We sell hand tools and decorating goods to householders and jobbing painters, and we want our own wooden step ladder with a shelf for a paint pail.
It will be used indoors and on dry paving, then put away in sheds and garages.

1. Reach: the highest step meant for standing is at least 1.05 m above the floor. Something to steady the knees against reaches at least 450 mm above that step.
2. Steps: level treads at least 75 mm deep, no rise over 330 mm, and rises even to within 10 mm. At least 270 mm clear width at the narrowest step.
3. Load: household duty. One person with tools and paint weighs 90 kg in all and may stand in the middle of any standing step. The ladder must not break or tip.
4. Shelf: holds a 10 kg pail, level within 2 degrees.
5. Setting up and putting away: one person, no tools, no more than 50 N by hand. It must not fold when it is pushed or when its feet creep.
6. Knocks: a 100 N kick from outside at a front foot must not loosen the frame.
7. Floor space when open: at most 1.2 m by 0.65 m.
8. Folded, it goes into a delivery rack slot 2.1 m long, 0.65 m wide and 220 mm deep.
9. Mass: at most 9 kg, as it is carried in one hand.
10. Storage swings from damp to heated rooms. The owner must be able to take up loose step joints with common hand tools.
11. Volume is 20,000 a year, at a works cost of no more than 28 euros.
12. Our works is a joinery shop with a small press room. It can't weld, and assembly is by hand with simple fixtures.

---

**What the user's weight does**

I take 90 kg as 890 N. Three cases size the ladder:

- **Step bending.** The bottom step is the longest, with 482 mm between its bearings. Moment: 890 × 482 / 4 = 107 N·m.
- **Spreading.** On the fourth step the user stands about a third of the way back, so the rear feet carry 0.35 × 890 = 312 N. If the feet slide freely, the tie between the frames pulls 312 × 447 / 237 = 590 N, or about 300 N a side.
- **Pail.** With 10 kg of the load on the shelf, the rear feet carry about 350 N, or 175 N each.

**Five steps, four for standing**

Steps at 305 mm along the frame rise 292 mm each; the first is 296 mm above the floor. The fourth tread is at 1,171 mm. The fifth step and the cap are not for standing; the cap's top is 546 mm above the fourth tread and steadies the knees.

The front leans 17 degrees, so each tread lies 89 mm behind the one below, and 85 mm treads don't overlap. The rear leans 15 degrees. Each step is 45 mm longer than the one above, which spreads the feet to 564 mm.

| Choice | Option | At the brief's limits | Result |
|---|---|---|---|
| Steps | Six | 2,138 mm folded | Too long for the slot |
| | Five | 1,833 mm folded | Chosen |
| Front lean | 12 degrees | Treads overlap by 22 mm | Poor toe room |
| | 17 degrees | No overlap, 1,084 mm base | Chosen |
| Timber | Ash | About 13 litres of wood, 0.2 kg/l heavier: 10.5 kg | Too heavy |
| | Pine | 7.9 kg | Chosen |
| Spreader | Jointed stays each side | Four bars and six pivots, and the shelf still needs its own support | Costs more |
| | The shelf itself | Two 80 mm links | Chosen |
| Step joint | Glued | Can't be taken up after shrinkage | Fails need 10 |
| | Housed, with a tie rod | Taken up with two spanners | Chosen |

**Keeping the steps tight in wood that moves**

Each step end sits in a rail groove, on a shoulder 4 mm deep and 70 mm long, less the 6 mm rod groove: 445 / 256 = 1.7 MPa. A 4.5 mm rod with M5 threads draws the rails onto the step ends. Two nails in each end keep the step from sliding along its groove when the rod is slack, but in end grain they can't replace the rod's pull.

The bottom rod could see about 820 N if the knee braces did nothing. An ordinary 10 mm washer would press on the pine at 14 MPa; a 25.4 mm one presses at 1.7 MPa.

The steps are 19 × 85 mm. After the tread and rod grooves the section modulus is about 4,700 mm³, so the bottom step sees 107,000 / 4,700 = 23 MPa with no help from its braces.

Below the bottom step the rails run free for 277 mm. A 100 N kick there would put 28 N·m on a joint only 19 mm high. A steel brace on each side makes a triangle and takes about 550 N in compression.

**A shelf that locks the frames apart**

The shelf turns on a rod through the rear legs. Links join the arms to the front rails. Pressing the shelf down straightens links and arms, then carries the knuckle 3.1 mm past the straight line, where the arms' noses stop under the top step. A closing push, or a pail, only presses them harder against it.

Creeping feet do the opposite: tension in the links tries to straighten the knuckle and lift the shelf. The shelf's own weight is too small to resist, so two leaf springs hook over the top step's rod. The knuckle is straight after 1.3 degrees, which lowers the hooks by 4.7 mm; they let go only after about 7 mm.

**Splayed legs on level hinges**

The legs splay but must turn about one level axis. Steel brackets join cap and rails, reach back past the rails and carry the hinge rivets. Each leg has an upright flat against its bracket. The full 8 mm shank bears in both steel and wood, and a shoulder keeps the joint free after peening.

The legs are 19 × 41 mm. At the shelf rod, where the spot faces leave 17.2 mm, the bending stress is 175 × 385 / 4,780 = 14 MPa.

**Making 20,000 in a joinery shop**

This volume pays for small press tools and drilling fixtures. Riveting and screwing avoid welding.

| Pieces | Material | Process | What it asks of the shape |
|---|---|---|---|
| Rails, legs | Pine | Planed stock, sawn and routed on angle fixtures | Straight grain; level seats on slanting faces; rounded mortise corners |
| Steps, bars | Pine | Cut from moulded lengths | Constant section, grooves running through |
| Cap, arms, slats | Pine | Sawn, drilled in jigs | Plain outlines; arms share the legs' stock |
| Brackets | S235, 2 mm | Progressive die, zinc plated | One thickness, holes clear of bends |
| Links, braces | S235, 3 mm | Stamped from strip, zinc plated | Simple outlines, parallel bends |
| Catches | Spring steel, 0.8 mm | Stamped, bent, blackened | Wide bends |
| Soles | Rubber, 8 mm | Bought as extruded strip, cut and punched | One section for all feet, with a groove for the screw heads |
| Tie rods | C10C wire | Thread rolled, zinc plated | Wire thinner than the thread |
| Pivot rivets, shelf rod | C10C | Cold headed, peened at assembly | Solid shanks, no undercuts |

Bought: M5 nuts, washers, spacers, nails, screws and semi-tubular rivets.

**Building it**

1. Rivet the braces to the bottom step. Seat all the steps in one rail and close the other over them.
2. Fit rods, washers and nuts; tighten, peen the tips, nail the steps and rivet the braces to the rails.
3. Lay on the cap, slide the brackets over its ends and rivet them.
4. Build the rear frame the same way and set its hinge rivets.
5. Assemble shelf and links, pass the shelf rod through and peen it, then rivet the links to the rails.
6. Screw on the catches and the soles.

**Against the brief**

1. Reach: met, 1,171 mm (at least 1,050) and 546 mm (at least 450).
2. Steps: met. Treads 85 mm (at least 75); rises 292 to 296 mm (at most 330, even to 10); about 298 mm clear at the top step (at least 270).
3. Load: met by calculation. Worst step stress is 23 MPa, and clear pine breaks near 75. The load stays between the front and rear feet, 127 to 395 mm back on a 1,084 mm base.
4. Shelf: met, under 5 MPa with the whole pail on one slat. The arms rise 4 degrees to the rear, twice the limit: with these pivots, a level arm would keep under 2 mm of wood above its pivot hole. Instead, the arms' top edges are sawn level under the slats, which leaves 29 of their 41 mm at the tail.
5. Handling: to be tested. I estimate 16 N at the shelf's rear edge to release it. A closing push meets the stop; creep leaves the catches about 7 − 4.7 = 2.3 mm of hold. Tolerances and pivot play have to be set against that, and both cases tested.
6. Kick: to be tested.
7. Floor space: met, 1,084 × 564 mm (at most 1,200 × 650).
8. Folded: met, 1,833 × 564 × 197 mm (slot 2,100 × 650 × 220).
9. Mass: met, 7.9 kg (at most 9).
10. Take-up: met, with two 8 mm spanners.
11. Cost: not costed; a priced parts list has to be held against the 28 euros before release. Pine, the shelf as spreader, one tread section for four steps, and one rivet for hinges and links serve it.
12. Works: met for joining. Nothing is welded, and assembly is by hand. Not shown for thread rolling, cold heading, plating and blackening, which need outside suppliers, still to be found.

Trade-offs I accept:

- The rods tie the frame but don't truss the steps, so the timber must be graded, clear and straight-grained.
- Only the high shelf ties the frames. Below a floor friction of about 0.27 (an estimate to be tested) the feet creep apart, so this is no ladder for wet or polished floors. Many indoor floors are polished, so this stays open against the brief. All four feet have rubber soles, and their grip has to be tested before release; if it falls short, the rubber must change or a lower tie be added. Under full-length feet, soles over 5 mm thick would make the rises uneven by more than 10 mm. These are 8 mm thick, to keep their screw heads 2.6 mm off the floor, so the feet are sawn 8 mm short.
- Folded, the shelf's tail stands out behind the legs, and the slats pass between them with about 3 mm a side.
- The splayed frames need several kinds of rivet, rod and washer.

design.py (build123d, millimetres) builds the pieces and their assembly, and ends with product, the parts list, where each made piece names the folder of its shop programs. Its other words: bodies: what moves as one, the first standing still; joins: how the copies of a body hold; joints: a tree, each at 0 in the pose drawn; holds_by: the pair that keeps a setting, or hand, or load; lifted: off the floor for this move; flexible: thin and springy; stops: copies that meet at the end of a range; loops: pins that close a linkage; order: each copy with the way it comes from, and how far; show: about six seconds of the product at work; set: formed after fitting; bends: pressed aside as the other moves; carries: the load of its use; yearly: how many are made in a year; spec: the ratings, loads, sizes and flows of such a product.

FILE: design.py
"""Wooden 6 ft stepladder whose pail shelf is also its spreader."""
from math import acos, asin, atan, atan2, cos, degrees, hypot, radians, sin, sqrt, tan

from build123d import *


LEFT, RIGHT = SIDES = (-1, 1)
BOARD, FIT = 19, 0.2  # planed thickness; play in a housing
EASE, SMALL_EASE = 3, 2  # radii of the long edges: boards; slats

# Front frame
LEAN, RAIL_TOP = 17, 1698
RAIL_W, CAP_W = 67, 127
FIRST_STEP, PITCH = 310, 305  # along the frame
STEP_W, STEP_NOSE, TOP_STEP_L, TAPER = 85, 6, 310, 45  # each step is TAPER longer than the one above
HOUSING = 4.7  # depth of the rails' grooves at mid height; the shoulder under a step is 4 deep
TREAD_GROOVES, TREAD_PITCH, TREAD_D, TREAD_DEPTH = 7, 10, 3, 1.2
CAP_L = 312

# Rear frame
REAR_LEAN = 15
LEG_W, LEG_TOP, SPLIT_RIVET_Z = 41, 23, 13  # the leg's top and its anti-split rivet, above the hinge
HINGE_DROP, HINGE_BACK = 30, 101  # under the cap and behind the climbing face
BAR_T, BAR_W = 16, 57
BAR_DROPS = (601, 1465)  # from the hinge to the bars' middles
MORTISE, BAR_FIT = 7, 0.6  # depth at mid height; room for a bar's width to swell
LEG_FLAT = 27  # the flat that lies against the bracket ends so far below the hinge

# Tie rods: M5 rolled on 4.5 wire, with an ISO 4032 nut at each end, so that two spanners take them up; peened tips keep the nuts on
WIRE, THREAD, THREAD_PITCH, THREAD_L, ROD_HOLE = 4.5, 5, 0.8, 20, 5.2
ROD_TIP, ROD_PEEN_D = 2, 6.5  # ROD_TIP stands out of the nut before peening
NUT_AF, NUT_H = 8, 4.7
ROD_GROOVE, ROD_SUNK = 6, 3.25  # the rods lie in grooves under the steps and along the middle of the bars' fronts
TOP_ROD_DROP = 10  # the top step's rod hangs free
BIG_SEAT_D, BIG_SEAT_X = 27, 7  # spot face for a rod washer, from the board's middle
SEAT_D, SEAT_X = 22, 8.6  # spot face at a rivet; at the shelf rod, from the leg's middle

# Shelf and spreader links. The arms are lengths of the legs' stock
PIVOT_DROP, SHELF_SET = 238, 4  # down the leg from the hinge; the arms' rear ends stand up by SHELF_SET degrees, but the slats lie level
ARM_NOSE, ARM_TAIL, NOSE_MITRE = 170, 210, 30  # before and behind the pivot; the nose is mitred to clear the rail
TOE = 2.6  # degrees by which each arm draws in rearward, so that it folds between the legs
SLAT_L, SLAT_T = (276, 270), 12  # the rear slat is shortened to fold between the legs
SLAT_W, SLAT_GAP, SCREW_INSET = 64, 38, 2  # its screws stand SCREW_INSET inside the arm's middle
LINK_L, LINK_W, LINK_DROP, LINK_RISE = 80, 24, 38, 15  # its rivet in the rail is LINK_DROP under the step
LINK_FLAT = (-30, 22)  # the rail's flat that the link lies against, below and above that rivet

# Shelf catches: leaf springs under the arms' noses that hook over the top step's rod; about 16 N at the shelf's tail frees them
CATCH_T, CATCH_W, CATCH_R = 0.8, 16, 5
CATCH_RAMP, RAMP_ANGLE, CATCH_LEAD, LEAD_ANGLE = 13, 45, 10, 50  # the ramp that bears on the rod; the lead-in above it
CATCH_GAP, CATCH_PRESS = 2, 0.4  # the leaf stands CATCH_GAP before the rod; its ramp is drawn CATCH_PRESS into it
CATCH_FOOT, CATCH_SCREWS = 98, (59, 90)  # back from the leaf; one screw each side of the knuckle
CATCH_SCREW, CATCH_PILOT = (2.9, 13, 5.5, 2.4), 14  # shank, length and head; depth
POCKET_D, POCKET = 24, 6  # in the top step, for the leaves' tips

# Soles: one grooved rubber strip, cut to two lengths. The feet are sawn short by SOLE_T, so that the rises stay even
SOLE_T, SOLE_WEB, SOLE_GROOVE = 8, 3, 8  # the screws' heads lie in the groove, on the web
SOLE_L, SOLE_PITCH = (70, 42), (30, 17)  # front and rear; two screws each
SOLE_SCREW = 2.9, 19, 5.5, 2.4  # shank, length and head

# Steel fittings
SHEET, SHEET_R, STRIP = 2, 1.6, 3  # brackets and their bend radius; links and braces, which bend at one thickness
PLATE_X, PLATE_H, JOGGLE = 150, 48, 7.5  # bracket: inner face, depth, and the ledge under the cap's end
FLANGE = 44  # on top of the cap; it reaches in past the rail to its rivets
PLATE_R, CORNER_R = 22, 3
RAIL_RIVET_PITCH, RAIL_RIVET_GRIP = 35, 19
CAP_RIVET_X, CAP_RIVET_PITCH = 123, 70
BRACE_RUN, BRACE_ANGLE, BRACE_TAB, BRACE_W, BRACE_Y = 66, 50, 20, 13, 102
BRACE_HOLE_AT, SINK_D, SINK = 11, 16, 1.5  # rivet from the bend, and sunk in the tread

# Rivets, washers (bore, outside, thickness), nails and screws
SMALL_RIVET, SMALL_HOLE, BIG_RIVET, BIG_HOLE = 4, 4.2, 5, 5.2
PIVOT_D, PIVOT_HEAD_D, PIVOT_HEAD_H, PIVOT_HEAD_R = 8, 18, 3, 2
PIVOT_HOLE, RUNNING_HOLE = 8.2, 8.5  # a pivot is snug in its board and turns in the steel; only the arms turn on theirs
SHORT_PIVOT, PLAY = 20, 0.2  # shank of the hinge and link rivets; play on each side of the steel
TAIL_D, PEEN_D, SHELF_PEEN_D, PEEN_H = 6, 9.5, 12, 2
ROD_WASHER, WASHER_8, SPACER = (5.3, 25.4, 1.2), (8.4, 24, 2), (8.4, 20, 6)
WASHER_4, WASHER_5, WASHER_6, BRACE_WASHER = (4.3, 12, 1), (5.3, 15, 1.2), (6.4, 18, 1.6), (4.3, 15, 1.2)
NAIL, NAIL_PITCH = (2.2, 50), 40  # two in each end of every step and bar
SCREW_D, SCREW_L, SCREW_PITCH, SCREW_HOLE, SCREW_SINK, PILOT_D, PILOT_DEPTH = 3, 30, 34, 3.2, 6.2, 2, 20

# Places in the open ladder; pairs are (y, z)
COS, SIN, TAN = cos(radians(LEAN)), sin(radians(LEAN)), tan(radians(LEAN))
SLOPE = TAPER / 2 / PITCH
SPLAY = degrees(atan(SLOPE))
HALF = BOARD / 2 / cos(radians(SPLAY))


def on_rail(z, behind=RAIL_W / 2):
    """The point at height z that lies so far behind the climbing face."""
    return z * TAN + behind / COS, z


def on_leg(drop, behind=0):
    """The point so far down the legs from the hinge, and so far behind their middle line."""
    lean = radians(REAR_LEAN)
    return HINGE[0] + drop * sin(lean) + behind * cos(lean), HINGE[1] - drop * cos(lean) + behind * sin(lean)


def rail_x(y, z):
    """Half the distance between the rails' middles."""
    return FOOT_X - (y * SIN + z * COS) * SLOPE


def leg_x(drop):
    """Half the distance between the legs' middles."""
    return PLATE_X - PLAY - HINGE_SEAT + drop * SLOPE


def arm_half(radius):
    """From an arm's middle to where a washer of that radius meets its slanting face."""
    return BOARD / 2 / cos(radians(TOE)) + radius * tan(radians(TOE))


def on_shelf(y, z):
    """That point along and above the shelf, from its pivot."""
    at = (SHELF.inverse() * Pos(0, y, z)).position
    return at.Y, at.Z


HINGE_SEAT, ANCHOR_SEAT = [(SHORT_PIVOT - steel) / 2 - PLAY for steel in (SHEET, STRIP)]  # half the wood at these pivots
STEP_Z = [(FIRST_STEP + n * PITCH) * COS - BOARD for n in range(5)]  # undersides, from the floor up
STEP_Y = [(z + BOARD) * TAN - STEP_NOSE + STEP_W / 2 for z in STEP_Z]
STEP_L = [TOP_STEP_L + (4 - n) * TAPER for n in range(5)]
FOOT_X = TOP_STEP_L / 2 - HOUSING + HALF + (FIRST_STEP + 4 * PITCH) * SLOPE
STEP_RODS = [on_rail(z + ROD_SUNK) for z in STEP_Z[:4]] + [on_rail(STEP_Z[4] - TOP_ROD_DROP)]
CAP_Y = RAIL_TOP * TAN + CAP_W / 2
CAP_RIVETS = [CAP_Y + k * CAP_RIVET_PITCH / 2 for k in SIDES]
HINGE = on_rail(RAIL_TOP - HINGE_DROP, HINGE_BACK)
RAIL_RIVETS = [(on_rail(HINGE[1])[0] + k * RAIL_RIVET_PITCH / 2, HINGE[1]) for k in SIDES]
RAIL_RIVET_X = PLATE_X + SHEET - RAIL_RIVET_GRIP + WASHER_5[2]
BAR_L = [2 * round(leg_x(drop) - HALF + MORTISE) for drop in BAR_DROPS]
BAR_BACK = BAR_T / 2 - ROD_SUNK  # the bars lie behind their rods
ROD_SEATS = [rail_x(*at) + BIG_SEAT_X for at in STEP_RODS] + [leg_x(drop) + BIG_SEAT_X for drop in BAR_DROPS]
RODS = list(zip(ROD_SEATS, STEP_RODS + [on_leg(drop) for drop in BAR_DROPS]))
ROD_GRIP = [2 * (x + ROD_WASHER[2] + NUT_H) for x in ROD_SEATS]
ROD_L = [round(grip + 2 * ROD_TIP) for grip in ROD_GRIP]

# The four-bar: HINGE - ANCHOR (link on rail) - KNUCKLE (link on arm) - PIVOT (arm on leg)
PIVOT = on_leg(PIVOT_DROP)
ANCHOR = on_rail(STEP_Z[4] - LINK_DROP)
KNUCKLE = ANCHOR[0] + sqrt(LINK_L**2 - LINK_RISE**2), ANCHOR[1] + LINK_RISE  # 3 mm past the line from ANCHOR to PIVOT
REACH, KNUCKLE_DROP = PIVOT[0] - KNUCKLE[0], PIVOT[1] - KNUCKLE[1]
SHELF = Pos(0, *PIVOT) * Rot(SHELF_SET, 0, 0)
ARM_TOP = on_shelf(STEP_Y[4] + STEP_W / 2 - EASE, STEP_Z[4] + EASE)[1] - EASE  # the noses stop under the top step's rear edge
LINK_X = rail_x(*ANCHOR) - ANCHOR_SEAT - PLAY - STRIP  # inner face
KNUCKLE_X = LINK_X - PLAY - WASHER_8[2] - arm_half(WASHER_8[1] / 2)  # the arm's middle at the knuckle
ARM_X = KNUCKLE_X + on_shelf(*KNUCKLE)[0] * tan(radians(TOE))  # and at the pivot
KNUCKLE_PIVOT = LINK_X + STRIP + PLAY - KNUCKLE_X + arm_half(WASHER_6[1] / 2)
SHELF_ROD_GRIP = 2 * (leg_x(PIVOT_DROP) + SEAT_X)  # the shelf turns on one rod through both legs, which can't cock in them
SLAT_Y = [ARM_TAIL - SLAT_W / 2 - n * (SLAT_W + SLAT_GAP) for n in (1, 0)]
SHELF_TOP = SHELF * Pos(0, 0, ARM_TOP)
SLAT_SEAT = SHELF_TOP * Pos(0, SLAT_Y[0] - SLAT_W / 2, 0) * Rot(-SHELF_SET, 0, 0)  # level, from the front slat's front edge

# A catch stands on its arm's underside, so high that its ramp meets the rod
CATCH_ROD, RAMP, CATCH_AHEAD = on_shelf(*STEP_RODS[4]), radians(RAMP_ANGLE), CATCH_GAP + (WIRE + CATCH_T) / 2
CATCH_Y = CATCH_ROD[0] - CATCH_AHEAD
CATCH_RISE = CATCH_ROD[1] - ARM_TOP + LEG_W + (CATCH_AHEAD * (1 - cos(RAMP)) - CATCH_GAP - CATCH_PRESS) / sin(RAMP)

# Folded, the legs lie on the steps' rear edges, parallel to the rails; the shelf has turned by FOLD
SPREAD = LEAN + REAR_LEAN
SHUT_Y, SHUT_Z = HINGE[0] - PIVOT_DROP * SIN - ANCHOR[0], HINGE[1] - PIVOT_DROP * COS - ANCHOR[1]
SHUT, CRANK = hypot(SHUT_Y, SHUT_Z), hypot(REACH, KNUCKLE_DROP)
FOLD = SPREAD + degrees(atan2(SHUT_Z, SHUT_Y) - atan2(KNUCKLE_DROP, REACH) + acos((SHUT**2 + CRANK**2 - LINK_L**2) / (2 * SHUT * CRANK)))
LINK_SWING = degrees(asin(LINK_RISE / LINK_L) - atan2(SHUT_Z, SHUT_Y) + acos((SHUT**2 + LINK_L**2 - CRANK**2) / (2 * SHUT * LINK_L)))
OVERTRAVEL = 0.03  # degrees that the frames open further as the knuckle passes centre

# The braces stand square to the line where step and rail meet
BRACE_YAW = degrees(atan(SLOPE * SIN))
BRACE_CORNER = 90 + degrees(asin(sin(radians(SPLAY)) * COS))
BRACE_BENDS = {-1: BRACE_ANGLE, 1: 180 - BRACE_CORNER - BRACE_ANGLE}
BRACE_SPAN = BRACE_RUN * sin(radians(BRACE_CORNER)) / sin(radians(BRACE_BENDS[1]))

# The middles of a rail's and a leg's foot on the floor, and the yaw of the board's edge there
FOOT_DROP = HINGE[1] / cos(radians(REAR_LEAN))
FEET = [(rail_x(*on_rail(0)), on_rail(0)[0], BRACE_YAW), (leg_x(FOOT_DROP), on_leg(FOOT_DROP)[0], -degrees(atan(SLOPE * sin(radians(REAR_LEAN)))))]

REAR = Pos(0, *HINGE) * Rot(REAR_LEAN, 0, 0)
SPLIT_RIVET = Pos(0, LEG_W / 2, SPLIT_RIVET_Z) * Rot(-90, 0, 0)  # on a leg's rear edge


def rail_place(side):
    return Rot(-LEAN, 0, 0) * Pos(side * FOOT_X, RAIL_W / 2, 0) * Rot(0, -side * SPLAY, 0)


def leg_place(side):
    return REAR * Pos(side * leg_x(0), 0, 0) * Rot(0, -side * SPLAY, 0)


def arm_place(side):
    return SHELF * Pos(side * ARM_X, 0, 0) * Rot(0, 0, side * TOE)


def slat_place(n):
    return SLAT_SEAT * Pos(0, SLAT_Y[n] - SLAT_Y[0] + SLAT_W / 2, 0)


def slat_screw(side, n, k):
    """On top of slat n, over the arm: its front (-1) or rear (1) screw."""
    y = k * SCREW_PITCH / 2
    return Pos(side * (ARM_X - SCREW_INSET - (SLAT_Y[n] + y) * tan(radians(TOE))), y, SLAT_T)


def arm_pilots(side):
    return [arm_place(side).inverse() * slat_place(n) * slat_screw(side, n, k) * Pos(0, 0, -SLAT_T) for n in (0, 1) for k in SIDES]


def catch_place(side):
    return SHELF_TOP * Pos(side * KNUCKLE_X, CATCH_Y, -LEG_W)


def catch_screws(side):
    """On an arm's underside, z pointing down."""
    return [catch_place(side) * Pos(0, y, 0) * Rot(180, 0, 0) for y in CATCH_SCREWS]


def pockets():
    """On the top step's underside, z pointing down."""
    return [Pos(side * KNUCKLE_X, STEP_RODS[4][0] - CATCH_AHEAD - STEP_Y[4], 0) * Rot(180, 0, 0) for side in SIDES]


def sole_place(side, foot):
    """On the floor, under a rail's foot (0) or a leg's (1)."""
    x, y, yaw = FEET[foot]
    return Pos(side * x, y, 0) * Rot(0, 0, side * yaw)


def sole_screws(side, foot):
    """On the sole's web, under the heads, z pointing down."""
    return [sole_place(side, foot) * Pos(0, k * SOLE_PITCH[foot] / 2, SOLE_T - SOLE_WEB) * Rot(180, 0, 0) for k in SIDES]


def step_place(n):
    return Pos(0, STEP_Y[n], STEP_Z[n])


def brace_place(side):
    corner = Pos(side * (rail_x(BRACE_Y, STEP_Z[0]) - HALF), BRACE_Y, STEP_Z[0]) * Rot(0, 0, 90 - side * (90 - BRACE_YAW))
    return corner * Pos(-BRACE_RUN, 0, 0) * Rot(0, BRACE_ANGLE, 0) * Pos(BRACE_SPAN / 2, 0, 0)


def brace_tab(end):
    """At the hole in a brace's upper (-1) or lower (1) tab, z pointing into the wood."""
    return Pos(end * BRACE_SPAN / 2, 0, 0) * Rot(0, end * BRACE_BENDS[end], 0) * Pos(end * BRACE_HOLE_AT, 0, 0)


def across(side, x, at, way=1):
    """A place at x on that side, its z pointing outward (1) or inward (-1)."""
    return Pos(side * x, *at) * Rot(0, side * way * 90, 0)


def rail_cuts():
    """Holes (place, d) and spot faces (place, d, x, way) that run level across a rail."""
    holes = [(at, ROD_HOLE) for at in STEP_RODS] + [(at, BIG_HOLE) for at in RAIL_RIVETS] + [(ANCHOR, PIVOT_HOLE)]
    seats = [(at, BIG_SEAT_D, x, 1) for x, at in RODS[:5]] + [(at, SEAT_D, RAIL_RIVET_X, -1) for at in RAIL_RIVETS]
    return holes, seats + [(ANCHOR, SEAT_D, rail_x(*ANCHOR) + ANCHOR_SEAT, 1)]


def leg_cuts():
    """The same for a rear leg."""
    holes = [(at, ROD_HOLE) for x, at in RODS[5:]] + [(HINGE, PIVOT_HOLE), (PIVOT, PIVOT_HOLE)]
    seats = [(HINGE, SEAT_D, leg_x(0) - HINGE_SEAT, -1)] + [(PIVOT, d, leg_x(PIVOT_DROP) + way * SEAT_X, way) for d, way in zip((SEAT_D, BIG_SEAT_D), SIDES)]
    return holes, seats + [(at, BIG_SEAT_D, x, 1) for x, at in RODS[5:]]


ARM_HOLES = [(PIVOT, RUNNING_HOLE), (KNUCKLE, PIVOT_HOLE)]
UP = (Align.CENTER, Align.CENTER, Align.MIN)
DOWN = (Align.CENTER, Align.CENTER, Align.MAX)
CUT = Mode.SUBTRACT


def bore(own, side, holes, seats):
    """Cuts level holes and their spot faces into the piece being built."""
    for at, d, x, way in seats:
        with Locations(own * across(side, x, at, way)):
            Cylinder(d / 2, BOARD, align=UP, mode=CUT)
    for at, d in holes:
        with Locations(own * across(side, 0, at, -1)):
            Hole(d / 2, FOOT_X + BOARD)


def make_rail(side):
    own = rail_place(side).inverse()
    with BuildPart() as rail:
        with BuildSketch(Plane.XY.offset(-RAIL_W)):
            RectangleRounded(BOARD, RAIL_W, EASE)
        extrude(amount=RAIL_TOP / COS + 2 * RAIL_W)
        split(bisect_by=Plane(own * Pos(0, 0, SOLE_T)), keep=Keep.TOP)
        split(bisect_by=Plane(own * Pos(0, 0, RAIL_TOP)), keep=Keep.BOTTOM)
        with Locations([own * across(side, length / 2, (y, z + (BOARD + FIT) / 2), -1) for length, y, z in zip(STEP_L, STEP_Y, STEP_Z)]):
            Box(BOARD + FIT, 2 * STEP_W, BOARD, align=UP, mode=CUT)  # grooves for the steps
        with Locations(own * across(side, PLATE_X, (CAP_Y, RAIL_TOP))):
            Box(2 * (PLATE_H + FIT), 2 * CAP_W, BOARD, align=UP, mode=CUT)  # upright seat for the bracket
        with Locations(own * across(side, rail_x(*ANCHOR) - ANCHOR_SEAT, (ANCHOR[0], ANCHOR[1] + sum(LINK_FLAT) / 2), -1)):
            Box(LINK_FLAT[1] - LINK_FLAT[0], 2 * RAIL_W, BOARD, align=UP, mode=CUT)  # upright flat for the link
        bore(own, side, *rail_cuts())
        with Locations([own * at * Pos(0, 0, -SOLE_WEB) for at in sole_screws(side, 0)]):
            Hole(PILOT_D / 2, PILOT_DEPTH)
        with Locations(own * brace_place(side) * brace_tab(1)):
            Hole(SMALL_HOLE / 2)
    return rail.part


def make_leg(side):
    own = leg_place(side).inverse()
    with BuildPart() as leg:
        with BuildSketch(Plane.XY.offset(LEG_TOP)):
            RectangleRounded(BOARD, LEG_W, EASE)
        extrude(amount=-1.1 * RAIL_TOP)
        split(bisect_by=Plane(own * Pos(0, 0, SOLE_T)), keep=Keep.TOP)
        with BuildSketch(*[Plane(own * REAR * across(side, length / 2, (BAR_BACK, -drop), -1)) for length, drop in zip(BAR_L, BAR_DROPS)]):
            RectangleRounded(BAR_W + BAR_FIT, BAR_T + FIT, EASE)
        extrude(amount=BOARD, mode=CUT)  # mortises for the bars
        with Locations(own * REAR * across(side, PLATE_X - PLAY, (0, 0))):
            Box(2 * LEG_FLAT, 2 * LEG_W, BOARD, align=UP, mode=CUT)  # upright flat against the bracket
        bore(own, side, *leg_cuts())
        with Locations([own * at * Pos(0, 0, -SOLE_WEB) for at in sole_screws(side, 1)]):
            Hole(PILOT_D / 2, PILOT_DEPTH)
        with Locations(SPLIT_RIVET):
            Hole(SMALL_HOLE / 2)
    return leg.part


def make_step(n):
    with BuildPart() as step:
        with BuildSketch(Plane.YZ):
            RectangleRounded(STEP_W, BOARD, EASE, align=(Align.CENTER, Align.MIN))
            with Locations((0, BOARD + TREAD_D / 2 - TREAD_DEPTH)), GridLocations(TREAD_PITCH, 0, TREAD_GROOVES, 1):
                Circle(TREAD_D / 2, mode=CUT)
            if n < 4:
                with Locations((STEP_RODS[n][0] - STEP_Y[n], 0)):
                    Rectangle(ROD_GROOVE, 2 * ROD_GROOVE, mode=CUT)
        extrude(amount=STEP_L[n] / 2, both=True)
        if n == 0:
            with Locations([step_place(0).inverse() * brace_place(side) * brace_tab(-1) * Pos(0, 0, BOARD) for side in SIDES]):
                CounterBoreHole(SMALL_HOLE / 2, SINK_D / 2, SINK)
        if n == 4:
            with Locations(pockets()):
                Hole(POCKET_D / 2, POCKET)
    return step.part


def make_cap():
    with BuildPart() as cap:
        with BuildSketch(Plane.YZ):
            RectangleRounded(CAP_W, BOARD, EASE, align=(Align.CENTER, Align.MIN))
        extrude(amount=CAP_L / 2, both=True)
        with GridLocations(2 * CAP_RIVET_X, CAP_RIVET_PITCH, 2, 2):
            Hole(SMALL_HOLE / 2)
    return cap.part


def make_bar(n):
    with BuildPart() as bar:
        with BuildSketch(Plane.YZ):
            RectangleRounded(BAR_T, BAR_W, EASE)
            with Locations((-BAR_T / 2, 0)):
                Rectangle(2 * ROD_GROOVE, ROD_GROOVE, mode=CUT)
        extrude(amount=BAR_L[n] / 2, both=True)
    return bar.part


def make_arm(side):
    """Origin: on the pivot's axis."""
    with BuildPart() as arm:
        with BuildSketch(Plane.XZ.offset(-ARM_TAIL)), Locations((0, ARM_TOP - LEG_W / 2)):
            RectangleRounded(BOARD, LEG_W, EASE)
        extrude(amount=ARM_TAIL + ARM_NOSE + BOARD)
        split(bisect_by=Plane(Pos(0, -ARM_NOSE, 0) * Rot(0, 0, side * NOSE_MITRE) * Rot(-90, 0, 0)), keep=Keep.TOP)
        split(bisect_by=Plane(arm_place(side).inverse() * SLAT_SEAT), keep=Keep.BOTTOM)  # level under the slats
        bore(arm_place(side).inverse(), side, ARM_HOLES, [])
        with Locations(arm_pilots(side)):
            Hole(PILOT_D / 2, PILOT_DEPTH)
        with Locations([arm_place(side).inverse() * at for at in catch_screws(side)]):
            Hole(PILOT_D / 2, CATCH_PILOT)
    return arm.part

def make_slat(n):
    with BuildPart() as slat:
        with BuildSketch(Plane.YZ):
            RectangleRounded(SLAT_W, SLAT_T, SMALL_EASE, align=(Align.CENTER, Align.MIN))
        extrude(amount=SLAT_L[n] / 2, both=True)
        with Locations([slat_screw(side, n, k) for side in SIDES for k in SIDES]):
            CounterSinkHole(SCREW_HOLE / 2, SCREW_SINK / 2, counter_sink_angle=90)
    return slat.part


def make_bracket(side):
    """Origin: on the plate's inner face, level with the cap's underside, at the cap's middle."""
    t, front, back = SHEET, -CAP_W / 2, CAP_W / 2
    middle = [(t / 2, -PLATE_H), (t / 2, -t / 2), (JOGGLE + t / 2, -t / 2), (JOGGLE + t / 2, BOARD + t / 2), (JOGGLE + t - FLANGE, BOARD + t / 2)]
    with BuildPart() as bracket:
        with BuildLine(Plane.XZ):
            FilletPolyline([(side * x, z) for x, z in middle], radius=SHEET_R + t / 2)
        with BuildSketch(Plane.XY.offset(-PLATE_H)), Locations((side * t / 2, 0)):
            Rectangle(t, 2 * CAP_W)
        sweep()
        with BuildSketch(Plane.YZ) as outline:  # the front edge follows the rail
            Polygon((front, 2 * BOARD), (front, -JOGGLE), (front - (PLATE_H - JOGGLE) * TAN, -PLATE_H), (back, -PLATE_H), (back, 2 * BOARD), align=None)
            fillet(outline.vertices().group_by(Axis.Y)[0].sort_by(Axis.X)[1], PLATE_R)
            fillet(outline.vertices().sort_by(Axis.X)[0], CORNER_R)
        extrude(amount=FLANGE, both=True, mode=Mode.INTERSECT)
        fillet(bracket.edges().filter_by(Axis.Z).group_by(Axis.X)[0 if side == RIGHT else -1], CORNER_R)
        with BuildSketch(Plane.YZ):
            for (y, z), d in [(at, BIG_HOLE) for at in RAIL_RIVETS] + [(HINGE, PIVOT_HOLE)]:
                with Locations((y - CAP_Y, z - RAIL_TOP)):
                    Circle(d / 2)
        extrude(amount=side * t, mode=CUT)
        with Locations([(side * (CAP_RIVET_X - PLATE_X), y - CAP_Y, BOARD) for y in CAP_RIVETS]):
            Hole(SMALL_HOLE / 2)
    return bracket.part

def make_brace():
    """Origin: in the middle of the diagonal's upper face."""
    knees = [(end * (BRACE_SPAN - STRIP * tan(radians(BRACE_BENDS[end] / 2))) / 2, 0, -STRIP / 2) for end in SIDES]
    tips = [brace_tab(end) * Pos(end * (BRACE_TAB - BRACE_HOLE_AT), 0, -STRIP / 2) for end in SIDES]
    with BuildPart() as brace:
        with BuildLine() as middle:
            FilletPolyline(tips[0].position, *knees, tips[1].position, radius=1.5 * STRIP)
        with BuildSketch(Plane(tips[0].position, x_dir=(0, 1, 0), z_dir=middle.line % 0)):
            Rectangle(BRACE_W, STRIP)
        sweep()
        fillet(brace.edges().filter_by(GeomType.LINE).sort_by(SortBy.LENGTH)[:4], CORNER_R)
        with Locations([brace_tab(end) for end in SIDES]):
            Hole(SMALL_HOLE / 2, STRIP)
    return brace.part


def make_link():
    with BuildPart() as link:
        with BuildSketch(), Locations((LINK_L / 2, 0)):
            SlotCenterToCenter(LINK_L, LINK_W)
            with GridLocations(LINK_L, 0, 2, 1):
                Circle(PIVOT_HOLE / 2, mode=CUT)
        extrude(amount=STRIP)
    return link.part


def make_catch():
    """Origin: on the arm's underside, in the leaf's middle; the ramp points rearward."""
    crest = CATCH_RAMP * sin(RAMP), CATCH_RISE + CATCH_RAMP * cos(RAMP)
    tip = crest[0] - CATCH_LEAD * sin(radians(LEAD_ANGLE)), crest[1] + CATCH_LEAD * cos(radians(LEAD_ANGLE))
    with BuildPart() as catch:
        with BuildLine(Plane.YZ):
            FilletPolyline((CATCH_FOOT, -CATCH_T / 2), (0, -CATCH_T / 2), (0, CATCH_RISE), crest, tip, radius=CATCH_R + CATCH_T / 2)
        with BuildSketch(Plane.XZ.offset(-CATCH_FOOT)):
            Rectangle(CATCH_W, CATCH_T, align=(Align.CENTER, Align.MAX))
        sweep()
        ends = catch.faces().sort_by(Axis.Y)[-1], catch.faces().sort_by(Axis.Z)[-1]
        fillet([edge for end in ends for edge in end.edges().sort_by(SortBy.LENGTH)[:2]], CORNER_R)
        with Locations([(0, y, 0) for y in CATCH_SCREWS]):
            Hole(SCREW_HOLE / 2, CATCH_T)
    return catch.part


def make_sole(foot):
    """Origin: on the floor, in the sole's middle."""
    with BuildPart() as sole:
        Box(BOARD, SOLE_L[foot], SOLE_T, align=UP)
        Box(SOLE_GROOVE, 2 * SOLE_L[foot], SOLE_T - SOLE_WEB, align=UP, mode=CUT)
        with Locations([(0, k * SOLE_PITCH[foot] / 2, SOLE_T) for k in SIDES]):
            Hole(SCREW_HOLE / 2)
    return sole.part


def make_rod(n, peened=True):
    end = (ROD_GRIP[n] if peened else ROD_L[n]) / 2
    with BuildPart() as rod:
        Cylinder(WIRE / 2, 2 * end)
        with Locations(Pos(0, 0, end), Rot(180, 0, 0) * Pos(0, 0, end)):
            Cylinder(THREAD / 2, THREAD_L - ROD_L[n] / 2 + end, align=DOWN)
            if peened:
                Cylinder(ROD_PEEN_D / 2, (ROD_L[n] / 2 - end) * (THREAD / ROD_PEEN_D) ** 2, align=UP)
    return rod.part


def make_shelf_rod(peened=True):
    """Headed; its tip is peened over a washer."""
    length = SHELF_ROD_GRIP + WASHER_8[2]
    with BuildPart() as rod:
        Cylinder(PIVOT_HEAD_D / 2, PIVOT_HEAD_H, align=UP)
        Cylinder(PIVOT_D / 2, length + (0 if peened else PEEN_H * (SHELF_PEEN_D / PIVOT_D) ** 2), align=DOWN)
        if peened:
            with Locations((0, 0, -length)):
                Cylinder(SHELF_PEEN_D / 2, PEEN_H, align=DOWN)
    return rod.part


def make_pivot(shank, peened=True):
    """Shoulder rivet: the full shank carries both pieces; the tail only keeps a washer on."""
    tail = WASHER_6[2]
    with BuildPart() as rivet:
        Cylinder(PIVOT_HEAD_D / 2, PIVOT_HEAD_H, align=UP)
        fillet(rivet.edges().sort_by(Axis.Z)[-1], PIVOT_HEAD_R)
        Cylinder(PIVOT_D / 2, shank, align=DOWN)
        with Locations((0, 0, -shank)):
            Cylinder(TAIL_D / 2, tail + (0 if peened else PEEN_H * (PEEN_D / TAIL_D) ** 2), align=DOWN)
        if peened:
            with Locations((0, 0, -shank - tail)):
                Cylinder(PEEN_D / 2, PEEN_H, align=DOWN)
    return rivet.part


def make_washer(bore, outside, thickness):
    with BuildPart() as washer:
        Cylinder(outside / 2, thickness, align=UP)
        Hole(bore / 2)
    return washer.part


def make_nut():
    with BuildPart() as nut:  # ISO 4032 M5
        with BuildSketch():
            RegularPolygon(NUT_AF / 2, 6, major_radius=False)
            Circle(THREAD / 2, mode=CUT)
        extrude(amount=NUT_H)
    return nut.part


def make_rivet(d, grip):
    with BuildPart() as rivet:  # semi-tubular, its hollow end rolled over
        with BuildSketch(Plane.XZ):
            Ellipse(d, 0.4 * d)
            with Locations((0.55 * d, -grip)):
                Circle(d / 4)
            Rectangle(2 * d, grip, align=(Align.CENTER, Align.MAX), mode=CUT)
            Rectangle(d, grip, align=(Align.CENTER, Align.MAX))
            with Locations((0, -grip)):
                Rectangle(0.7 * d, d, mode=CUT)
            split(bisect_by=Plane.YZ)
        revolve()
    return rivet.part


def make_nail(d, length):
    with BuildPart() as nail:  # lost head, driven flush
        with BuildSketch(Plane.XZ):
            Polygon((0, 0), (0, -length), (d / 2, 1.5 * d - length), (d / 2, -d), (0.75 * d, -d / 2), (0.75 * d, 0), align=None)
        revolve()
    return nail.part


def make_screw():
    with BuildPart() as screw:  # countersunk wood screw
        with BuildSketch(Plane.XZ):
            Polygon((0, 0), (0, -SCREW_L), (SCREW_D / 2, 1.2 * SCREW_D - SCREW_L), (SCREW_D / 2, -SCREW_D / 2), (SCREW_D, 0), align=None)
        revolve()
    return screw.part


def make_pan_screw(d, length, head_d, head_h):
    with BuildPart() as screw:
        Cylinder(head_d / 2, head_h, align=UP)
        fillet(screw.edges().sort_by(Axis.Z)[-1], head_h / 2)
        Cylinder(d / 2, length, align=DOWN)
    return screw.part


if __name__ == "__main__":
    rod_washer, washer_4, washer_6, washer_8, brace_washer = (make_washer(*size) for size in (ROD_WASHER, WASHER_4, WASHER_6, WASHER_8, BRACE_WASHER))
    short_pivot, nail = make_pivot(SHORT_PIVOT), make_nail(*NAIL)
    leg_tops = [leg_place(s) * SPLIT_RIVET for s in SIDES]
    cap_rivets = [Pos(s * CAP_RIVET_X, y, RAIL_TOP) for s in SIDES for y in CAP_RIVETS]
    step_tabs, rail_tabs = ([brace_place(s) * brace_tab(end) for s in SIDES] for end in SIDES)
    step_nails = [(on_rail(z + BOARD / 2)[0] + k * NAIL_PITCH / 2, z + BOARD / 2) for z in STEP_Z for k in SIDES]
    bar_nails = [drop + k * NAIL_PITCH / 2 for drop in BAR_DROPS for k in SIDES]
    hinges = [across(s, PLATE_X + SHEET + PLAY, HINGE) for s in SIDES]
    anchors = [across(s, LINK_X - PLAY, ANCHOR, -1) for s in SIDES]
    knuckles = [across(s, LINK_X + STRIP + PLAY, KNUCKLE) for s in SIDES]
    rods = [across(RIGHT, 0, at) * make_rod(n) for n, (x, at) in enumerate(RODS)]
    assembly = Compound(children=[
        rail_place(LEFT) * make_rail(LEFT),  # Left rail-1
        rail_place(RIGHT) * make_rail(RIGHT),  # Right rail-1
        step_place(0) * make_step(0),  # Bottom step-1
        step_place(1) * make_step(1),  # Second step-1
        step_place(2) * make_step(2),  # Third step-1
        step_place(3) * make_step(3),  # Fourth step-1
        step_place(4) * make_step(4),  # Top step-1
        Pos(0, CAP_Y, RAIL_TOP) * make_cap(),  # Cap-1
        Pos(-PLATE_X, CAP_Y, RAIL_TOP) * make_bracket(LEFT),  # Left bracket-1
        Pos(PLATE_X, CAP_Y, RAIL_TOP) * make_bracket(RIGHT),  # Right bracket-1
        *[brace_place(s) * make_brace() for s in SIDES],  # Knee brace
        leg_place(LEFT) * make_leg(LEFT),  # Left leg-1
        leg_place(RIGHT) * make_leg(RIGHT),  # Right leg-1
        REAR * Pos(0, BAR_BACK, -BAR_DROPS[0]) * make_bar(0),  # Upper bar-1
        REAR * Pos(0, BAR_BACK, -BAR_DROPS[1]) * make_bar(1),  # Lower bar-1
        arm_place(LEFT) * make_arm(LEFT),  # Left arm-1
        arm_place(RIGHT) * make_arm(RIGHT),  # Right arm-1
        slat_place(0) * make_slat(0),  # Front slat-1
        slat_place(1) * make_slat(1),  # Rear slat-1
        *[Plane((s * LINK_X, *ANCHOR), (0, KNUCKLE[0] - ANCHOR[0], LINK_RISE), (s, 0, 0)).location * make_link() for s in SIDES],  # Spreader link
        *[catch_place(s) * make_catch() for s in SIDES],  # Shelf catch
        rods[0],  # Bottom step rod-1
        rods[1],  # Second step rod-1
        rods[2],  # Third step rod-1
        rods[3],  # Fourth step rod-1
        rods[4],  # Top step rod-1
        rods[5],  # Upper bar rod-1
        rods[6],  # Lower bar rod-1
        *[across(s, x, at) * rod_washer for s in SIDES for x, at in RODS],  # Rod washer
        *[across(s, x + ROD_WASHER[2], at) * make_nut() for s in SIDES for x, at in RODS],  # Rod nut
        *[at * short_pivot for at in hinges],  # Hinge rivet
        *[at * short_pivot for at in anchors],  # Link rivet
        *[at * make_pivot(KNUCKLE_PIVOT) for at in knuckles],  # Knuckle rivet
        across(RIGHT, SHELF_ROD_GRIP / 2, PIVOT) * make_shelf_rod(),  # Shelf rod-1
        *[at * Pos(0, 0, -SHORT_PIVOT - WASHER_6[2]) * washer_6 for at in hinges],  # Hinge washer
        *[at * Pos(0, 0, -SHORT_PIVOT - WASHER_6[2]) * washer_6 for at in anchors],  # Shelf washer
        *[at * Pos(0, 0, -KNUCKLE_PIVOT - WASHER_6[2]) * washer_6 for at in knuckles],  # Shelf washer
        *[across(s, LINK_X - PLAY, KNUCKLE, -1) * washer_8 for s in SIDES],  # Pivot washer
        across(LEFT, SHELF_ROD_GRIP / 2, PIVOT) * washer_8,  # Pivot washer-3
        *[across(s, leg_x(PIVOT_DROP) - SEAT_X, PIVOT, -1) * make_washer(*SPACER) for s in SIDES],  # Spacer
        *[at * Pos(0, 0, BOARD - SINK) * brace_washer for at in step_tabs],  # Brace washer
        *[at * Pos(0, 0, BOARD) * brace_washer for at in rail_tabs],  # Brace washer
        *[at * Pos(0, 0, -WASHER_4[2]) * washer_4 for at in cap_rivets],  # Small washer
        *[at * Pos(0, 0, z) * washer_4 for z in (0, -LEG_W - WASHER_4[2]) for at in leg_tops],  # Small washer
        *[across(s, RAIL_RIVET_X, at, -1) * make_washer(*WASHER_5) for s in SIDES for at in RAIL_RIVETS],  # Rail washer
        *[across(s, PLATE_X + SHEET, at) * make_rivet(BIG_RIVET, RAIL_RIVET_GRIP) for s in SIDES for at in RAIL_RIVETS],  # Rail rivet
        *[at * Pos(0, 0, BOARD + SHEET) * make_rivet(SMALL_RIVET, SHEET + BOARD + WASHER_4[2]) for at in cap_rivets],  # Cap rivet
        *[at * Pos(0, 0, BOARD - SINK + BRACE_WASHER[2]) * make_rivet(SMALL_RIVET, STRIP + BOARD - SINK + BRACE_WASHER[2]) for at in step_tabs],  # Step rivet
        *[at * Pos(0, 0, BOARD + BRACE_WASHER[2]) * make_rivet(SMALL_RIVET, STRIP + BOARD + BRACE_WASHER[2]) for at in rail_tabs],  # Brace rivet
        *[at * Pos(0, 0, WASHER_4[2]) * make_rivet(SMALL_RIVET, LEG_W + 2 * WASHER_4[2]) for at in leg_tops],  # Anti-split rivet
        *[across(s, rail_x(*at) + HALF, at) * nail for s in SIDES for at in step_nails],  # Step nail
        *[across(s, leg_x(drop) + HALF, on_leg(drop, BAR_BACK)) * nail for s in SIDES for drop in bar_nails],  # Bar nail
        *[at * Pos(0, 0, CATCH_T) * make_pan_screw(*CATCH_SCREW) for s in SIDES for at in catch_screws(s)],  # Catch screw
        *[slat_place(n) * slat_screw(s, n, k) * make_screw() for s in SIDES for n in (0, 1) for k in SIDES],  # Slat screw
        *[sole_place(s, 0) * make_sole(0) for s in SIDES],  # Front sole
        *[sole_place(s, 1) * make_sole(1) for s in SIDES],  # Rear sole
        *[at * make_pan_screw(*SOLE_SCREW) for foot in (0, 1) for s in SIDES for at in sole_screws(s, foot)],  # Sole screw
    ])


def copies(name, *numbers):
    return [f"{name}-{n}" for n in numbers]


def put(names, way, travel=30):
    return {"put": names, "from": list(way), "travel": travel}


def pair(name, first, way, count=1, travel=30):
    """Steps that put the left, then the right copies, from outside (1) or inside (-1)."""
    return [put(copies(name, *range(first + k * count, first + (k + 1) * count)), (s * way, 0, 0), travel) for k, s in enumerate(SIDES)]


def tie(rods, first):
    """Steps that tie a frame with its rods."""
    return [put([f"{rod}-1" for rod in rods], X, 600)] + [
        put(copies(name, *range(start, start + len(rods))), (s, 0, 0)) for s, start in zip(SIDES, (first, first + len(RODS))) for name in ("Rod washer", "Rod nut")]


def made(names, material, finish):
    return {name: {"folder": name.lower().replace(" ", "_"), "material": material, "finish": finish} for name in names}


def bought(name):
    return {"bought": name, "material": "steel", "finish": "zinc steel"}


X, ABOVE, BELOW = (1, 0, 0), (0, 0, 1), (0, 0, -1)
STEPS = ["Bottom step", "Second step", "Third step", "Fourth step", "Top step"]
BARS, SLATS = ["Upper bar", "Lower bar"], ["Front slat-1", "Rear slat-1"]
STEP_ROD_NAMES, BAR_ROD_NAMES = [f"{name} rod" for name in STEPS], [f"{name} rod" for name in BARS]

product = {
    "name": "Wooden stepladder, 6 ft, with pail shelf",
    "yearly": 20000,
    "pieces": {
        **made(["Left rail", "Right rail", *STEPS, "Cap", "Left leg", "Right leg", *BARS, "Left arm", "Right arm", "Front slat", "Rear slat"], "pine", "#6b5c4e weathered pine"),
        **made(["Left bracket", "Right bracket", "Knee brace", "Spreader link"], "mild steel S235", "zinc steel"),
        **made(["Front sole", "Rear sole"], "rubber", "#262626 black rubber"),
        **{name: {**piece, "set": True, "threads": [{"male": True, "d": THREAD, "pitch": THREAD_PITCH, "from": [0, 0, k * length / 2], "to": [0, 0, k * (length / 2 - THREAD_L)]} for k in SIDES]}
           for length, (name, piece) in zip(ROD_L, made(STEP_ROD_NAMES + BAR_ROD_NAMES, "cold-heading steel C10C", "zinc steel").items())},
        **{name: {"folder": folder, "material": "cold-heading steel C10C", "finish": "zinc steel", "set": True}
           for name, folder in [("Hinge rivet", "hinge_rivet"), ("Link rivet", "hinge_rivet"), ("Knuckle rivet", "knuckle_rivet"), ("Shelf rod", "shelf_rod")]},
        "Shelf catch": {"folder": "shelf_catch", "material": "spring steel", "finish": "blackened steel", "flexible": True},
        "Rod washer": bought("fender washer 5.3 x 25.4 x 1.2"),
        "Pivot washer": bought("large washer ISO 7093, 8.4 x 24 x 2"),
        "Small washer": bought("large washer ISO 7093, 4.3 x 12 x 1"),
        "Rail washer": bought("large washer ISO 7093, 5.3 x 15 x 1.2"),
        **dict.fromkeys(["Hinge washer", "Shelf washer"], bought("large washer ISO 7093, 6.4 x 18 x 1.6")),
        "Brace washer": bought("fender washer 4.3 x 15 x 1.2"),
        "Spacer": bought("round spacer 8.4 x 20 x 6"),
        **dict.fromkeys(["Step nail", "Bar nail"], bought("lost-head nail 2.2 x 50")),
        "Slat screw": {"bought": "WOOD 3x30"},
        "Catch screw": {"bought": "TAPPING 2.9x13"},
        "Sole screw": {"bought": "TAPPING 2.9x19"},
        "Rod nut": {"bought": "ISO4032 M5"},
        # Named by their lengths as sold; the hollow end is rolled over with little force, so the shank doesn't swell in the pine
        **{f"{name} rivet": {**bought(f"semi-tubular rivet {size}"), "set": True}
           for name, size in [("Rail", "5 x 22"), ("Cap", "4 x 25"), ("Step", "4 x 25"), ("Brace", "4 x 25"), ("Anti-split", "4 x 45")]},
    },
    "bodies": {
        "front": ["Left rail-1", "Right rail-1"],
        "rear": [f"{name}-1" for name in ["Left leg", "Right leg", *BARS, *BAR_ROD_NAMES, "Shelf rod"]] + copies("Rod washer", 6, 7, 13, 14)
        + copies("Rod nut", 6, 7, 13, 14) + copies("Bar nail", *range(1, 9)) + copies("Hinge rivet", 1, 2) + copies("Hinge washer", 1, 2)
        + copies("Spacer", 1, 2) + ["Pivot washer-3"] + copies("Anti-split rivet", 1, 2) + copies("Small washer", 5, 6, 7, 8)
        + copies("Rear sole", 1, 2) + copies("Sole screw", 5, 6, 7, 8),
        "shelf": ["Left arm-1", "Right arm-1"] + SLATS + copies("Slat screw", *range(1, 9))
        + copies("Knuckle rivet", 1, 2) + copies("Pivot washer", 1, 2) + copies("Shelf washer", 3, 4)
        + copies("Shelf catch", 1, 2) + copies("Catch screw", 1, 2, 3, 4),
        "left link": ["Spreader link-1"],
        "right link": ["Spreader link-2"],
    },
    "joins": [[peened, over, "stake"] for peened, over in zip(
        copies("Hinge rivet", 1, 2) + copies("Link rivet", 1, 2) + copies("Knuckle rivet", 1, 2) + [f"{name}-1" for name in ["Shelf rod"] + 2 * (STEP_ROD_NAMES + BAR_ROD_NAMES)],
        copies("Hinge washer", 1, 2) + copies("Shelf washer", 1, 2, 3, 4) + ["Pivot washer-3"] + copies("Rod nut", *range(1, 15)))],

    "joints": [
        # The rear frame and the links follow the shelf
        {"name": "spread", "type": "hinge", "on": "front", "moves": "rear", "at": [0, *HINGE], "axis": X, "range": [-SPREAD, OVERTRAVEL], "holds_by": ["Shelf catch-1", "Top step rod-1"], "lifted": True},
        {"name": "left link", "type": "hinge", "on": "front", "moves": "left link", "at": [-LINK_X, *ANCHOR], "axis": X, "range": [-LINK_SWING, 0]},
        {"name": "right link", "type": "hinge", "on": "front", "moves": "right link", "at": [LINK_X, *ANCHOR], "axis": X, "range": [-LINK_SWING, 0]},
        # One freedom, worked at the shelf with the rear feet off the floor. Open, the catches keep the noses on their stop past centre;
        # feet that slip apart can only straighten the knuckle, which leaves the catches hooked
        {"name": "fold", "type": "hinge", "on": "rear", "moves": "shelf", "at": [0, *PIVOT], "axis": X, "range": [0, FOLD],
         "holds_by": "hand", "lifted": True},
    ],
    "loops": [{"between": [link, "shelf"], "at": [s * LINK_X, *KNUCKLE], "axis": X} for s, link in zip(SIDES, ["left link", "right link"])],
    "stops": [{"joint": "fold", "at": 0, "between": ["Left arm-1", "Top step-1"]},
              {"joint": "fold", "at": FOLD, "between": ["Left leg-1", "Bottom step-1"]}],
    "bends": [[catch, "Top step rod-1"] for catch in copies("Shelf catch", 1, 2)],
    "order": [  # a pivot is peened once its washer is on, a rod once its nuts are tight
        {"put": ["Left rail-1"]},
        {"group": "braced step", "steps": [
            {"put": ["Bottom step-1"]}, put(copies("Knee brace", 1, 2), BELOW),
            put(copies("Brace washer", 1, 2), ABOVE), put(copies("Step rivet", 1, 2), ABOVE)]},
        put(["@braced step"], X), put([f"{name}-1" for name in STEPS[1:]], X), put(["Right rail-1"], X),
        *tie(STEP_ROD_NAMES, 1), *pair("Step nail", 1, 1, 10, 60),
        *pair("Brace washer", 3, 1), *[put([f"Brace rivet-{k + 1}"], (brace_place(s) * brace_tab(1)).z_axis.direction) for k, s in enumerate(SIDES)],
        put(["Cap-1"], ABOVE), put(["Left bracket-1"], (-1, 0, 0), 60), put(["Right bracket-1"], X, 60),
        *pair("Rail washer", 1, -1, 2), *pair("Rail rivet", 1, 1, 2),
        put(copies("Small washer", 1, 2, 3, 4), BELOW), put(copies("Cap rivet", 1, 2, 3, 4), ABOVE),
        {"group": "rear frame", "steps": [
            {"put": ["Left leg-1"]}, put([f"{name}-1" for name in BARS], X), put(["Right leg-1"], X),
            *tie(BAR_ROD_NAMES, 6), *pair("Bar nail", 1, 1, 4, 60),
            put(copies("Small washer", 5, 6), REAR.y_axis.direction), put(copies("Small washer", 7, 8), -REAR.y_axis.direction),
            put(copies("Anti-split rivet", 1, 2), REAR.y_axis.direction, 60)]},
        put(["@rear frame"], (0, 1, 0), 100), *pair("Hinge rivet", 1, 1, travel=40), *pair("Hinge washer", 1, -1),
        {"group": "shelf and links", "steps": [
            {"put": ["Left arm-1", "Right arm-1"]}, put(SLATS, ABOVE), put(copies("Slat screw", *range(1, 9)), ABOVE, 40),
            *pair("Pivot washer", 1, 1), *pair("Spreader link", 1, 1), *pair("Knuckle rivet", 1, 1, travel=40), *pair("Shelf washer", 3, -1)]},
        *pair("Spacer", 1, -1), put(["@shelf and links"], BELOW, 100), put(["Shelf rod-1"], X, 400), put(["Pivot washer-3"], (-1, 0, 0)),
        *pair("Link rivet", 1, -1, travel=40), *pair("Shelf washer", 1, 1),
        put(copies("Shelf catch", 1, 2), BELOW, 60), put(copies("Catch screw", 1, 2, 3, 4), -SHELF.z_axis.direction),
        put(copies("Front sole", 1, 2) + copies("Rear sole", 1, 2), BELOW), put(copies("Sole screw", *range(1, 9)), BELOW),
    ],
    "show": [{"move": {"fold": FOLD}, "seconds": 3}, {"move": {"fold": 0}, "seconds": 3}],
    "carries": [{"on": ["Fourth step-1"], "newtons": 890}, {"on": SLATS, "newtons": 110}],
    "spec": {"size": [564, 1084, 1721], "grams": 7900, "loads": [{"on": f"{name}-1", "newtons": 890, "way": BELOW} for name in STEPS[:3]]},
}
